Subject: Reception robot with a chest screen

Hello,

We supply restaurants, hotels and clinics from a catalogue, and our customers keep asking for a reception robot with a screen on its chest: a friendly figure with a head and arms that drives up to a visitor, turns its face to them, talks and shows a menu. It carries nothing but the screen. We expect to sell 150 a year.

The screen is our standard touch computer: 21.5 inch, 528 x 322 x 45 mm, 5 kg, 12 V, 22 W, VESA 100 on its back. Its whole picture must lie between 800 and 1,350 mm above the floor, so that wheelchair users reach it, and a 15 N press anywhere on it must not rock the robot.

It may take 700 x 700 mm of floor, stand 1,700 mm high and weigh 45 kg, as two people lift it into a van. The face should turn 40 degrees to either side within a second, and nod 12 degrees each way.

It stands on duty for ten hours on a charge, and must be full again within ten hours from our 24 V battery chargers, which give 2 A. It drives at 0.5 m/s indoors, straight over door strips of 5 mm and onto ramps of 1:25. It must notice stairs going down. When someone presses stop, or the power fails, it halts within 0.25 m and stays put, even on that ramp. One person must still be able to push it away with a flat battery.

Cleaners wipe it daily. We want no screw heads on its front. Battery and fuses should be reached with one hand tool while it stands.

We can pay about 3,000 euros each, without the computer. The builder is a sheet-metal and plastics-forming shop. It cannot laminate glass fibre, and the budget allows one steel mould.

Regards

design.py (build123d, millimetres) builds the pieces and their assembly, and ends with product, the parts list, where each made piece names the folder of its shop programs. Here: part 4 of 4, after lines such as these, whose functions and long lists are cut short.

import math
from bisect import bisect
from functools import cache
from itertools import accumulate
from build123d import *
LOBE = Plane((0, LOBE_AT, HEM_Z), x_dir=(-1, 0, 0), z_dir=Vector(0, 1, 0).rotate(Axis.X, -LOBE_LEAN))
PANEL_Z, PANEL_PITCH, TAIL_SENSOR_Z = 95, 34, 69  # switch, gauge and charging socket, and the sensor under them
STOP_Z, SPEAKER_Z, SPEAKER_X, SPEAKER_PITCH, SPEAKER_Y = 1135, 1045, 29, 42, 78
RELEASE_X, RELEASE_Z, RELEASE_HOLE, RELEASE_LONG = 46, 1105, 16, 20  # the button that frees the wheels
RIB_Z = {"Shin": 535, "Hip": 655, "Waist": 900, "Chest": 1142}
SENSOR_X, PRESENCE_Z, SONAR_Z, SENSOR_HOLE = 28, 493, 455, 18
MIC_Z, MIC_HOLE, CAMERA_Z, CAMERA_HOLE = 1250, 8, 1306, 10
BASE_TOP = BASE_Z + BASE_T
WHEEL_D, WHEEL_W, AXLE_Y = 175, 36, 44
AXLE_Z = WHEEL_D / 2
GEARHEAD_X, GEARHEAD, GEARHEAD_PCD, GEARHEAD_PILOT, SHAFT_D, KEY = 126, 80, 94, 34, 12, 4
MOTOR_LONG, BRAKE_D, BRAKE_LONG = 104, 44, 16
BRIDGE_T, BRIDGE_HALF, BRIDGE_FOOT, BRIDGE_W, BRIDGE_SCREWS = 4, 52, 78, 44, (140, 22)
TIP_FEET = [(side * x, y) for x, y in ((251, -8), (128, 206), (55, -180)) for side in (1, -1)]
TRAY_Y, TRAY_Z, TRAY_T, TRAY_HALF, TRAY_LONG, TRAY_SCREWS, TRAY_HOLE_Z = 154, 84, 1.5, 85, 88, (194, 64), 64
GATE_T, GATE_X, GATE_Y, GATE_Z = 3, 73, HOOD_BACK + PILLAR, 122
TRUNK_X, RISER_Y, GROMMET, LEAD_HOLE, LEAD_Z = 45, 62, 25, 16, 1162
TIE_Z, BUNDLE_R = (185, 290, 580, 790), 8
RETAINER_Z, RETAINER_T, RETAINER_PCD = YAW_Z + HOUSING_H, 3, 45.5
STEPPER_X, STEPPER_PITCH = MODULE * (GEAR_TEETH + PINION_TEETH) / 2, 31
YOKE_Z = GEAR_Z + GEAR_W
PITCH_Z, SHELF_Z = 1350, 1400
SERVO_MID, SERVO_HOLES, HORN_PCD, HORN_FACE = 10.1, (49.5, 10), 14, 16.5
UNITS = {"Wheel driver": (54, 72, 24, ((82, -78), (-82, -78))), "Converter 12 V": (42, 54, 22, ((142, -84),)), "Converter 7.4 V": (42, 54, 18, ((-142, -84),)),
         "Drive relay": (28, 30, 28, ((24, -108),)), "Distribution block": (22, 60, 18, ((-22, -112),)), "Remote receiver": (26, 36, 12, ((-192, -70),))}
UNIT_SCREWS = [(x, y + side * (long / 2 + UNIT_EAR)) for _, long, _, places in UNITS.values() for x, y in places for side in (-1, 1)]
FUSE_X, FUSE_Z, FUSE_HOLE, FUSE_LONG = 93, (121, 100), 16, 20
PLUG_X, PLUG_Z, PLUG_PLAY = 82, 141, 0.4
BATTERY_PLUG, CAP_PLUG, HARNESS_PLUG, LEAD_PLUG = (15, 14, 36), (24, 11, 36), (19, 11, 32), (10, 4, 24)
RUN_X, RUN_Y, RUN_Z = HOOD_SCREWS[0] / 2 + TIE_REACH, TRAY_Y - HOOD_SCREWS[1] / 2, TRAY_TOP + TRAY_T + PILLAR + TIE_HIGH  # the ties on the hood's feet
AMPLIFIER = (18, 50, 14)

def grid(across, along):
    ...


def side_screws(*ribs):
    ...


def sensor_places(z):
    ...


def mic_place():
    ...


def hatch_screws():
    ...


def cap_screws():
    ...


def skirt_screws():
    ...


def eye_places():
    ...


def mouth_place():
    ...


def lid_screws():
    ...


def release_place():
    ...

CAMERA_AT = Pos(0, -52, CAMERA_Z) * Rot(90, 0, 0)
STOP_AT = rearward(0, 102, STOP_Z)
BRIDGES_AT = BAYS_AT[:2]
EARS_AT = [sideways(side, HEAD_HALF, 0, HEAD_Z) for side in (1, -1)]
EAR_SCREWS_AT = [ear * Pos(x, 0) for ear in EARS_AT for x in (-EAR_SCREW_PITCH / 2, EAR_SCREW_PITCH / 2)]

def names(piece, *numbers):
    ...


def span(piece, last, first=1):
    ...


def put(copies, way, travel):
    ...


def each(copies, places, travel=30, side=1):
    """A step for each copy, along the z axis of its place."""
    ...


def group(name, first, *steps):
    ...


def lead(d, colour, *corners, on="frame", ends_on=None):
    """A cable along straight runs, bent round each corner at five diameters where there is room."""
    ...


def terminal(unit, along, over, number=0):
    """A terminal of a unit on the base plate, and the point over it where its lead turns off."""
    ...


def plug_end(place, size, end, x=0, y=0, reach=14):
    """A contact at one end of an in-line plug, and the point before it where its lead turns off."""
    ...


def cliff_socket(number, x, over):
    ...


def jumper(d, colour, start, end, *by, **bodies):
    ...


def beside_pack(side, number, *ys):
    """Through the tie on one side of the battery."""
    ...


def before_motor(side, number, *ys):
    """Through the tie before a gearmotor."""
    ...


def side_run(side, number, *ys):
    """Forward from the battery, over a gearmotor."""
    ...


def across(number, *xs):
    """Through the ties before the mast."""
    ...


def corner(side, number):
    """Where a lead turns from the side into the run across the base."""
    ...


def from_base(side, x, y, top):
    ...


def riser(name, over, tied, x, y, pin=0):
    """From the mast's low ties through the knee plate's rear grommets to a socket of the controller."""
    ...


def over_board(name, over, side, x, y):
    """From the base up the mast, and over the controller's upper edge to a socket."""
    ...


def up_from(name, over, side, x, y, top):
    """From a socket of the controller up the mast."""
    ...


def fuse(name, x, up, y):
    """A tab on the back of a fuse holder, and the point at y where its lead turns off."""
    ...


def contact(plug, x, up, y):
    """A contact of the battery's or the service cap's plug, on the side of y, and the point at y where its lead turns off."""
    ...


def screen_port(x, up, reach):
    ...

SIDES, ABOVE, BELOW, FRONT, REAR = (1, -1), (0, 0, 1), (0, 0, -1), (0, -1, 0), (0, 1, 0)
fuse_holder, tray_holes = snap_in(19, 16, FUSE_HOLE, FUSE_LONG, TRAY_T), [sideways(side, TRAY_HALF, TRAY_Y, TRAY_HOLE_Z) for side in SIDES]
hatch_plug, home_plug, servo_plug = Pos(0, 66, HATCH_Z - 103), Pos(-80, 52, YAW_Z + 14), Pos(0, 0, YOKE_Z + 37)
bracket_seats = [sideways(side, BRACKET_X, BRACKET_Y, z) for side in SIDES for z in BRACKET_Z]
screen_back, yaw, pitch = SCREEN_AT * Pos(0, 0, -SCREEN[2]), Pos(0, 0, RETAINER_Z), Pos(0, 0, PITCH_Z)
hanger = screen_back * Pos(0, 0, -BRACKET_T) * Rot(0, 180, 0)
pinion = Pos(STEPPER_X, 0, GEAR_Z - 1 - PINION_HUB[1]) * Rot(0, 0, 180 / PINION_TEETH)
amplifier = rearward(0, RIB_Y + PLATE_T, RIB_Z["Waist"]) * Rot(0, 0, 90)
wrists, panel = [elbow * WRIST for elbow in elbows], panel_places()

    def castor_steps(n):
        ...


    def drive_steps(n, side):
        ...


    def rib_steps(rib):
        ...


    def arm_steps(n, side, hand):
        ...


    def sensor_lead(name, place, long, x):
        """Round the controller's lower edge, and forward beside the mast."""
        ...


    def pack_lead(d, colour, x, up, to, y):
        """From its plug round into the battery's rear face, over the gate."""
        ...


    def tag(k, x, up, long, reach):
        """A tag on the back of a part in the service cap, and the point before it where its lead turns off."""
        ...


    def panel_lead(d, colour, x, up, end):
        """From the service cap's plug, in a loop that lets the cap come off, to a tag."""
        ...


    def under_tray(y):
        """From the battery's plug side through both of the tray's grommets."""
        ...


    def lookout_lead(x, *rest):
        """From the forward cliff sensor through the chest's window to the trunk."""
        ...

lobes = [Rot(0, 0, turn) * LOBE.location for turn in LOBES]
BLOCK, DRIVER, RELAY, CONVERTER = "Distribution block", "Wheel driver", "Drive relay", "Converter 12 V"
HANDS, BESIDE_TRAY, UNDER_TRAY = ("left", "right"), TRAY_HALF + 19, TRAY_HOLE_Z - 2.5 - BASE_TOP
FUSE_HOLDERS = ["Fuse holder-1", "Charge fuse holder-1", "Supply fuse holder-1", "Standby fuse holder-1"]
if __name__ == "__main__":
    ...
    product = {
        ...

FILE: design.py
        # Rails
        #   24 V, 15 A: battery - its plug - fuse - distribution block. Charged at 2 A through the socket and a 3 A fuse; the socket's third tag bars driving.
        #   24 V switched, 3 A: distribution block - 5 A supply fuse - main switch - 12 V converter and charge gauge.
        #   24 V standby, 0.4 A: 15 A fuse - 1 A standby fuse - socket "battery", by which the controller reads the charge - brake release.
        #   Every lead ahead of these two small fuses is 2.5 mm2; behind them 1 and 0.33 mm2.
        #   24 V drives, 9 A, 17 A for a second: distribution block - drive relay - two wheel drivers and the 7.4 V converter.
        #   12 V, 8 A: converter - touch computer (2 A), amplifier (1 A), controller board (2.4 A). It cuts off with a tenth of the charge left, for the brake release.
        #   7.4 V, 5 A: converter - controller board - resetting fuse, which holds 1.5 A and trips on a stall - pitch servo (4 A at stall).
        #   5 V, 0.7 A: the board's regulator - microcontroller, sensors, receiver.
        # Loads
        #   Wheel gearmotors: each on its driver by one cable (three phases, five Hall wires); the drivers on the sockets "left drive" and "right drive".
        #   Wheel brakes: sockets "left brake" and "right brake", 0.33 A each, lifted only for driving. Stop button, main switch or a flat battery lets them fall in.
        #   Brake release: socket "release". While it is held, a converter of its own on the board lifts both brakes, switched off or stopped, and the robot can be pushed.
        #   Yaw stepper: the board's A4988 at 1.2 A, socket "stepper". Home switch: socket "home". Pitch servo: socket "servo".
        #   Stop button: socket "stop", in series with the relay's coil, the brakes' coils and the stepper driver's supply; the computer stays on.
        #   Presence and ultrasonic sensors, receiver: the sockets of their names. Cliff sensors and tail sensor: in a chain on socket "cliff".
        #   Camera, microphone, amplifier, and socket "host" (RS-232): the touch computer.
        #   The controller's sockets differ in pitch or pin count wherever their supply pins differ.
        # A lead of several cores is drawn as one cable, and the boards' and units' plugs are left off
        "cables": [
            # battery and fuses
            pack_lead(4, "red", -3.5, 3.5, -42, 255), pack_lead(4, "black", 3.5, 3.5, -49, 250), pack_lead(2.5, "black", -3.5, -3.5, -42, 255), pack_lead(2.5, "red", 3.5, -3.5, -49, 250),
            jumper(4, "red", contact(BATTERY_PLUG, -3.5, 3.5, 166), fuse("main", -4.5, 0, 166)),
            jumper(4, "red", fuse("main", 4.5, 0, 166), terminal(BLOCK, 26, 34), *side_run(-1, 4, -62)),
            jumper(4, "black", contact(BATTERY_PLUG, 3.5, 3.5, 166), terminal(BLOCK, 3, 60), *side_run(-1, 1, -64)),
            jumper(2.5, "red", contact(BATTERY_PLUG, 3.5, -3.5, 170), fuse("charge", 4.5, 0, 170)),
            jumper(2.5, "red", fuse("charge", -4.5, 0, 164), contact(CAP_PLUG, 9, 2.5, 170), *under_tray(1.5), (BESIDE_TRAY, 164, GATE_Z)),
            jumper(2.5, "black", contact(BATTERY_PLUG, -3.5, -3.5, 174), contact(CAP_PLUG, 9, -2.5, 174), (-BESIDE_TRAY, 172, GATE_Z + 6), *under_tray(-1.5), (BESIDE_TRAY + 3, 172, GATE_Z)),
            jumper(4, "red", fuse("supply", 4.5, 0, 166), terminal(BLOCK, 20, 48), *side_run(1, 3), corner(1, 3), *across(3, 16)),
            jumper(3, "red", fuse("supply", -4.5, -2, 171), contact(CAP_PLUG, 4.5, -2.5, 171)),
            jumper(4, "red", fuse("supply", 0, 4.5, 166), fuse("standby", 0, -4.5, 166)),
            lead(2, "red", *fuse("standby", -4.5, 0, 172), *beside_pack(1, 4, 70), *riser("battery", 38, (1, -6, 15), 5, 3, 1.5)),
            lead(2, "black", *terminal(BLOCK, -2, 84), *riser("battery", 38, (-1, 6, 15), 2, 5, -1.5)),
            # service cap
            panel_lead(3, "red", 4.5, -2.5, tag(0, 7, 0, 25, 14)), panel_lead(3, "red", 4.5, 2.5, tag(0, 1, 6, 25, 14)),
            jumper(3, "red", tag(0, 1, 2, 25, 12), tag(1, 4, 3, 18, 22)), panel_lead(3, "black", 0, -2.5, tag(1, -4, 3, 18, 18)),
            panel_lead(2.5, "red", 9, 2.5, tag(2, 0, 0, 14, 16)), panel_lead(2.5, "black", 9, -2.5, tag(2, -4, 0, 14, 16)), panel_lead(2.5, "grey", -4.5, 2.5, tag(2, 4, 0, 14, 16)),
            jumper(4, "grey", contact(CAP_PLUG, -6, -2.5, 246), tag(3, 0, 0, 14, 18), (14, 250, PLUG_Z + 4), (14, 278, PANEL_Z + 8)),
            jumper(3, "red", contact(CAP_PLUG, 4.5, 2.5, 166), terminal(CONVERTER, 0, 53), *side_run(1, 2), corner(1, 2), *across(2, 122)),
            jumper(3, "black", contact(CAP_PLUG, 0, -2.5, 166), terminal(BLOCK, 8, 58), *side_run(1, 0), corner(1, 6), *across(6, 24)),
            lead(2.5, "grey", *contact(CAP_PLUG, -4.5, 2.5, 166), *beside_pack(1, 5, 60), *over_board("charge", 26, 1, -2, 3)),
            # power on the base plate
            lead(4, "black", *terminal(BLOCK, -26, 34), *[(BRIDGES_AT[1] * Pos(*grid(*BRIDGE_SCREWS)[3], BASE_TOP + z)).position for z in (34, BRIDGE_T + 2.2)]),  # ties the frame to minus
            jumper(4, "red", terminal(BLOCK, 14, 42), terminal(RELAY, 10, 42)),
            jumper(4, "red", terminal(RELAY, -4, 68), terminal(DRIVER, -8, 68, 1)),
            jumper(4, "red", terminal(RELAY, 3, 42), terminal(DRIVER, -25, 42)),
            jumper(4, "black", terminal(BLOCK, -8, 38), terminal(DRIVER, -25, 38, 1)),
            jumper(4, "black", terminal(BLOCK, -20, 38), terminal(DRIVER, -31, 38), (40, -132, BASE_TOP + 38)),
            jumper(4, "black", terminal(BLOCK, -14, 48), terminal(CONVERTER, -21, 48), *across(5, 22, 116)),
            jumper(5, "black", terminal(DRIVER, -31, 41, 1), terminal("Converter 7.4 V", -22, 41)),
            *[lead(6, "black", *[(side * 70, y, AXLE_Z) for y in (AXLE_Y - GEARHEAD / 2 + 2, -2)], (side * 82, -20, AXLE_Z - 4), *terminal(DRIVER, 20, 48, n)[::-1]) for n, side in enumerate(SIDES)],
            # from the base to the controller
            lead(4, "black", *terminal(CONVERTER, -12, 46), corner(1, 4), *before_motor(1, 5, -64)[::-1], *over_board("12 V", 26, 1, -3, -3)),
            lead(4, "black", *terminal("Converter 7.4 V", -12, 46), corner(-1, 4), *before_motor(-1, 6, -68)[::-1], *over_board("7.4 V", 26, -1, -2, 4)),
            lead(3, "grey", *terminal(RELAY, -11, 84), *riser("relay", 48, (1, -5, 8), -3, 5)),
            lead(3, "grey", *terminal("Remote receiver", -14, 40), *across(5, -160), corner(-1, 5), *before_motor(-1, 5), *riser("receiver", 30, (-1, 5, 8), -5, 0)),
            *[lead(4, "grey", *terminal(DRIVER, 12, 84, n), *riser(f"{hand} drive", 42, (SIDES[n], 0, 8.5), 0, -5)) for n, hand in enumerate(HANDS)],
            *[lead(3, "black", *[(side * (GEARHEAD_X - MOTOR_LONG - BRAKE_LONG / 2), AXLE_Y, AXLE_Z + z) for z in (BRAKE_D / 2, 48)], (side * 26, 28, RUN_Z + 8),
                   *riser(f"{hand} brake", over, (side, -side * 3, 12), side * 5, 0)) for side, hand, over in zip(SIDES, HANDS, (36, 30))],
            # the cliff sensors' chain: from the controller up to the screen, down to the base, and on to the service cap's plug
            lookout_lead(6, *up_from("cliff", 56, 1, -3, -3, 930)),
            lookout_lead(-6, *cliff_socket(0, -6, 55), *across(1, 180), corner(1, 1), *before_motor(1, 6, -64)[::-1], *from_base(1, 2, -3, 930)),
            jumper(4, "grey", cliff_socket(0, 6, 51), cliff_socket(1, 6, 51), *across(0, 180, -180)),
            jumper(4, "grey", cliff_socket(2, 6, UNDER_TRAY), cliff_socket(1, -6, 48), *[(-x, TRAY_Y, BASE_TOP + UNDER_TRAY) for x in (TRAY_HALF - 14, BESIDE_TRAY)], (-BESIDE_TRAY + 4, TRAY_Y + 4, GATE_Z - 6),
                   *side_run(-1, 3), corner(-1, 3), *across(3, -196)),

            *[jumper(4, "grey", cliff_socket(n, -6, 39), cliff_socket(n + 1, 6, 39)) for n in (2, 3, 4)],
            jumper(4, "grey", cliff_socket(5, -6, UNDER_TRAY), contact(CAP_PLUG, -6, -2.5, 164), *[(x, TRAY_Y, BASE_TOP + UNDER_TRAY) for x in (TRAY_HALF - 14, BESIDE_TRAY)], (BESIDE_TRAY - 4, TRAY_Y - 4, FUSE_Z[1])),
            *[sensor_lead(f"{hand} {kind}", place, long, side * x) for kind, z, long, x in (("sonar", SONAR_Z, 18, 31), ("presence", PRESENCE_Z, 26, 25))
              for side, hand, place in zip(SIDES, HANDS, sensor_places(z))],
            # up the mast
            lead(5, "black", *terminal(CONVERTER, -16, 53), *across(6, 80), *across(1, 56, 28), (-32, -56, RUN_Z - 12), *from_base(-1, -4, -2, 945), (-34, -48, 975), (-12, -62, 995), *screen_port(-12, -25, 90)),
            lead(3, "black", *terminal(CONVERTER, -6, 48), *across(3, 120, 80), *across(2, 56, 28), (-25, -52, RUN_Z - 18), *from_base(-1, 3, 4, 852), (-20, 72, 862), (-20, 72, RIB_Z["Waist"]),
                 (amplifier * Pos(0, 20, AMPLIFIER[2])).position),
            lead(4, "blue", *up_from("host", 40, -1, 3, -4, 925), (-30, -56, 955), (-2, -74, 980), *screen_port(-2, -25, 78)),
            lead(4, "black", *up_from("stepper", 48, 1, 3, 2, LEAD_Z), (STEPPER_X, -54, LEAD_Z), *[(STEPPER_X, y, RETAINER_Z - 34) for y in (-54, -27)]),
            lead(3, "grey", *up_from("home", 33, -1, -3, 4, LEAD_Z), *plug_end(home_plug, LEAD_PLUG, -1, reach=30)[::-1]),
            lead(3, "grey", *plug_end(home_plug, LEAD_PLUG, 1, reach=28), (-80, 0, RETAINER_Z + 6), (-65, 0, RETAINER_Z + 6)),
            lead(3, "orange", *up_from("servo", 33, -1, 1, 0, LEAD_Z), (-TRUNK_X, 44, LEAD_Z), (0, 44, LEAD_Z), (0, 0, LEAD_Z), plug_end(servo_plug, LEAD_PLUG, -1)[0], ends_on="neck"),
            lead(3, "orange", plug_end(servo_plug, LEAD_PLUG, 1)[0], (0, 0, PITCH_Z - SERVO_MID), on="neck"),
            # back hatch
            lead(4, "yellow", *up_from("stop", 33, 1, -2, 3, 925), (TRUNK_X, 56, 925), *plug_end(hatch_plug, HARNESS_PLUG, -1, 0, -2.5, 31)[::-1]),
            lead(4, "yellow", *plug_end(hatch_plug, HARNESS_PLUG, 1, 0, -2.5, 102), (-TRUNK_X, 63, 1090), (-TRUNK_X, 63, STOP_Z), (STOP_AT * Pos(-19, 0, -39)).position),
            lead(3, "grey", *up_from("release", 52, 1, 0, 7, 931), (TRUNK_X - 6, 50, 931), *plug_end(hatch_plug, HARNESS_PLUG, -1, 6, -2.5, 25)[::-1]),
            *[lead(2, colour, *plug_end(hatch_plug, HARNESS_PLUG, 1, 6 + x, -2.5, 94), *[(release_place() * Pos(-2 * x, 0, -RELEASE_LONG - back)).position for back in (16, 0)])
              for colour, x in (("red", -1.5), ("grey", 1.5))],
            *[cable for side in SIDES for colour, x in (("red", -1.5), ("black", 1.5)) for cable in (
                lead(2, colour, *plug_end(hatch_plug, HARNESS_PLUG, -1, side * 6 + x, 2.5, 56), (amplifier * Pos(0, -side * 6 - x, AMPLIFIER[2])).position),
                lead(2, colour, *plug_end(hatch_plug, HARNESS_PLUG, 1, side * 6 + x, 2.5, 10), *[(side * SPEAKER_X + x, 56, SPEAKER_Z - z) for z in (30, 20)]))],
            # from the touch computer
            lead(3, "green", *screen_port(10, -25, 84)[::-1], (10, -66, 975), (34, -36, 960), (34, 72, 945), (20, 72, RIB_Z["Waist"]), (amplifier * Pos(0, -20, AMPLIFIER[2])).position),
            lead(2.5, "black", *screen_port(8, 25, 84)[::-1], (8, -56, YOKE_Z + 10), (19, -27, YOKE_Z + 10), (19, -27, CAMERA_Z), (14, -42, CAMERA_Z), (CAMERA_AT * Pos(5, 0, -10)).position),
            *[lead(1.5, colour, *screen_port(x - 6, 25, 76)[::-1], *((mic_place() * Pos(x, 0, -back)).position for back in (26, 10))) for colour, x in (("white", -1.5), ("black", 1.5))],
        ],
        # Service: behind the service cap lie the fuses and the battery, which slides out once its plug and the gate are off.
        # Controller and stepper lie behind the back, the servo under the head. For the wheels and their drivers the screen comes off,
        # then the front with its ribs, and skirt and knee band slide up the mast; no screw is worked from the floor's side.
        "order": [
            {"put": ["Base plate-1"]},
            *[step for n in (1, 2) for step in (group(f"castor {n}", f"Castor bridge-{n}", *castor_steps(n)), put(f"@castor {n}", ABOVE, 60))],
            put(span("Base screw", 8), ABOVE, 60),
            *[put([f"Anti-tip foot-{n + 1}", f"Anti-tip stud-{n + 1}"], BELOW, 50) for n in range(len(TIP_FEET))], put(span("Foot nut", len(TIP_FEET)), ABOVE, 40),  # set to a gauge, then locked
            put(span("Guide post", 2), ABOVE, 50), put(span("Post screw", 2), BELOW, 20), put(span("Droop buffer", 2), ABOVE, 100),
            group("castor 3", "Castor carrier-1", put(span("Guide bush", 2), ABOVE, 15), put(span("Guide bush", 4, 3), BELOW, 15), *castor_steps(3)),
            put("@castor 3", ABOVE, 130),  # the posts' screws are tightened now, so that the bushes set their distance
            put(span("Bump sleeve", 2), ABOVE, 70), put(span("Castor spring", 2), ABOVE, 70), put(span("Post washer", 2), ABOVE, 20), put(span("Post screw", 4, 3), ABOVE, 30),
            group("mast", "Mast foot-1", put("Mast-1", ABOVE, 30), put(span("Gusset", 2), ABOVE, 20),
                  group("knee", "Knee plate-1", put(span("Clinch nut M4", 4), BELOW, 10)), put("@knee", REAR, 140),
                  *[step for n, pressed in enumerate((names("Board standoff", 1, 3), names("Board standoff", 2, 4), span("Clinch nut M3", 2)), 1)
                    for step in (group(f"plate {n}", f"Rib plate-{n}", put(pressed, FRONT, 80)), put(f"@plate {n}", REAR, 60))],
                  put("Rib plate-4", REAR, 60), put("Mast head-1", ABOVE, 20),
                  *each(span("Rivet nut", 4), bracket_seats), put(span("Grommet", 12), ABOVE, 15), put("Mast grommet-1", REAR, 30)),
            put(span("Pillar", 7, 3), ABOVE, 100), put("@mast", ABOVE, 170), put(span("Mast screw", 4), BELOW, 20),
            *drive_steps(1, 1), *drive_steps(2, -1), put(span("Carrier screw", 8), ABOVE, 150),
            put([*(f"{unit}-{n + 1}" for unit, (*_, places) in UNITS.items() for n in range(len(places))), *span("Cliff sensor", 6)], ABOVE, 150),
            put(span("Unit screw", len(UNIT_SCREWS)) + span("Sensor screw", 12), ABOVE, 150),
            group("tray", "Battery tray-1", put(span("Clinch nut M4", 8, 5), BELOW, 60), *each(span("Tray grommet", 2), tray_holes), put("Battery liner-1", ABOVE, 20),
                  group("hood", "Battery hood-1", put(span("Clinch nut M4", 10, 9), FRONT, 130), put(span("Liner cushion", 2), BELOW, 90), put("Battery liner-2", BELOW, 90), put("Battery pad-1", REAR, 180)),
                  put("@hood", ABOVE, 60), put(span("Hood screw", 2) + span("Pillar", 2), ABOVE, 100), put(span("Pillar", 9, 8), REAR, 60)),
            put("@tray", ABOVE, 150), put(span("Tray screw", 4), ABOVE, 150), put([*FUSE_HOLDERS, "Battery plug-1", "Cap plug-1"], REAR, 130),
            put("Controller board-1", REAR, 60), put(span("Board screw", 4), REAR, 30),
            put("Amplifier-1", REAR, 40), put(span("Unit screw", len(UNIT_SCREWS) + 2, len(UNIT_SCREWS) + 1), REAR, 30),
            put(span("Harness tie", 7), ABOVE, 150), put(span("Tie screw", 7), ABOVE, 150), put("Harness plug-1", REAR, 90), {"put": span("Cable tie", len(TIE_Z)), "in_place": "tied"},
            *[step for n, screw in enumerate(skirt_screws(), 1) for step in (group(f"foot {n}", f"Skirt foot-{n}", *each([f"Insert M4-{16 + n}"], [screw])), put(f"@foot {n}", ABOVE, 150))],
            put(span("Foot screw", 8), ABOVE, 150),
            group("skirt", "Skirt-1", *each(span("Lobe rim", 3), lobes, 60), *each(span("Short insert", 3), cap_screws()), *each(span("Lobe cap", 2), lobes[1:], 60)),
            put("@skirt", ABOVE, 1200), *each(span("Skirt screw", 4), skirt_screws()),
            put("Knee band-1", ABOVE, 820), put(span("Band screw", 4), ABOVE, 30),
            # The ribs are screwed to the mast first, and the front shells bonded onto them where the knee band puts them.
            *[step for rib in RIB_Z for step in rib_steps(rib)], put(span("Rib screw", 8), REAR, 30),
            *[put(f"{strip} strip-{n}", (side, 0, 0), 60) for strip in ("Leg", "Waist") for n, side in enumerate(SIDES, 1)], put("Front hip strip-1", FRONT, 160),
            group("neck", "Shoulder plate-1",
                  group("housing", "Yaw housing-1", put(["Yaw bearing outer ring-2", "Yaw bearing inner ring-2"], ABOVE, 20), put(span("Retainer dowel", 2), ABOVE, 15)),
                  put("@housing", ABOVE, 50), put(span("Housing screw", 4), ABOVE, 60),
                  group("yaw drive", "Bearing retainer-1", put(["Yaw stepper-1", "Yaw stepper shaft-1"], BELOW, 30), put(span("Stepper screw", 4), ABOVE, 30),
                        put("Yaw pinion-1", ABOVE, 30), put("Pinion set screw-1", Plane(pinion).x_dir, 30), put("Home switch-1", ABOVE, 30), put(span("Switch screw", 2), ABOVE, 30)),
                  put("@yaw drive", ABOVE, 50), put(span("Retainer screw", 4), ABOVE, 30), put("Neck shaft-1", ABOVE, 80),  # pressed in against a tube under the upper inner ring
                  put(["Yaw bearing outer ring-1", "Yaw bearing inner ring-1"], BELOW, 25), put("Circlip-1", BELOW, 15), put("Lead bush-1", ABOVE, 15),
                  group("gear", "Yaw gear-1", put("Yaw stop pin-1", BELOW, 15)), put("@gear", ABOVE, 30), put(["Servo cheek-1", "Pivot cheek-1"], ABOVE, 20), put(span("Yoke screw", 4), ABOVE, 150),
                  put(["Pitch servo-1", "Pitch servo horn-1"], (1, 0, 0), 40), put(span("Servo washer", 4), (1, 0, 0), 30), put(span("Servo screw", 4), (1, 0, 0), 30),
                  group("head bracket", "Head bracket-1", put(["Pitch bush-1", "Pitch stop screw-1"], (1, 0, 0), 15), put("Pitch nut-2", (-1, 0, 0), 15)), put("@head bracket", ABOVE, 70),
                  put(span("Horn screw", 4), (1, 0, 0), 20), put("Pitch pivot screw-1", (-1, 0, 0), 25), {"put": ["Pitch nut-1"], "path": [[7, 0, 0], [0, 40, 0]]}),
            put("@neck", ABOVE, 30), put(span("Shoulder screw", 4), ABOVE, 90),
            put(span("Lead plug", 2), REAR, 60),
            group("leg front", "Front leg shell-1", *each(span("Presence sensor", 2), sensor_places(PRESENCE_Z), 40), *each(span("Ultrasonic sensor", 2), sensor_places(SONAR_Z), 40)),
            put("@leg front", FRONT, 180),
            group("torso front", "Front torso shell-1", put(span("Shoulder strip", 2), BELOW, 40), *each(["Microphone-1"], [mic_place()])),
            put("@torso front", FRONT, 240),
            group("screen", ["Touch computer-1", "Display panel-1"], put(["Left screen bracket-1", "Right screen bracket-1"], -Plane(screen_back).z_dir, 30),
                  put(span("Screen screw", 2), -Plane(screen_back).z_dir, 30),
                  group("lookout", "Sensor hanger-1", put("Cliff sensor-7", Plane(hanger).z_dir, 30), put(span("Sensor screw", 14, 13), Plane(hanger).z_dir, 30)),
                  put("@lookout", -Plane(hanger).y_dir, 130), put(span("Hanger screw", 2), Plane(hanger).z_dir, 30)),
            put("@screen", FRONT, 220), *each(span("Bracket screw", 4), bracket_seats),
            *arm_steps(1, 1, "Left"), *arm_steps(2, -1, "Right"),
            # The back is bonded with its cut edges on a flat table.
            group("back", "Rear torso shell-1", group("hatch frame", "Hatch frame-1", *each(span("Insert M3", 4), hatch_screws())), put("@hatch frame", FRONT, 120),
                  put("Rear hip strip-1", FRONT, 140), put("Rear leg shell-1", REAR, 140)),
            put("@back", REAR, 150), *each(span("Shell screw", 8), side_screws(*RIB_Z), 100),
            group("sleeve", "Neck sleeve-1", put("Camera-1", FRONT, 30)), put("@sleeve", ABOVE, 130),
            group("head", "Head shell-1", *[{"put": [f"Head stay-{n}"], "path": [[0, 0, 5], [-side * 63, 0, 0], [0, 0, 160]]} for n, side in enumerate(SIDES, 1)],
                  *each(span("Short insert", 5, 4), lid_screws()), *each(span("Ear screw", 4), EAR_SCREWS_AT), *each(span("Ear disc", 2), EARS_AT), *each([*span("Eye lens", 2), "Mouth lens-1"], [*eye_places(), mouth_place()])),
            put("@head", ABOVE, 80), put(span("Head screw", 4), ABOVE, 160), put("Crown lid-1", ABOVE, 80), *each(span("Lid screw", 2), lid_screws()),
            group("hatch", "Back hatch-1", put(["Emergency stop body-1", "Emergency stop button-1"], REAR, 50), put("Stop nut-1", FRONT, 50), put("Emergency stop contacts-1", FRONT, 50),
                  put(span("Loudspeaker", 2), FRONT, 30), put(span("Speaker screw", 8), FRONT, 45), *each(["Brake release button-1"], [release_place()], 60)),
            put("@hatch", REAR, 70), *each(span("Hatch screw", 4), hatch_screws()),
            put("Battery-1", REAR, 260), group("gate", "Battery gate-1", put("Battery pad-2", FRONT, 20)), put("@gate", REAR, 100), put(span("Gate screw", 2), REAR, 100),
            group("service cap", "Service cap-1", *each(["Main switch-1", "Charge gauge-1", "Charging socket-1", "Tail sensor-1"], panel, 40), *each(["Socket nut-1"], panel[2:], side=-1)),
            put("@service cap", LOBE.z_dir, 80), *each(span("Cap screw", 3), cap_screws()),
        ],
        "show": [
            {"move": {"neck yaw": 40}, "seconds": 0.9},
            {"move": {"neck yaw": -40, "roll": 150}, "seconds": 1.5},
            {"move": {"neck yaw": 0, "neck pitch": -8, "roll": 550}, "seconds": 1.6},
            {"move": {"neck pitch": 15}, "seconds": 1},
            {"move": {"neck pitch": 0}, "seconds": 0.8},
        ],
        "spec": {"size": [594, None, 1550], "grams": 35000, "volts": 24, "run_hours": 10, "mates": [["Touch computer-1", "VESA 100"]]},
    }
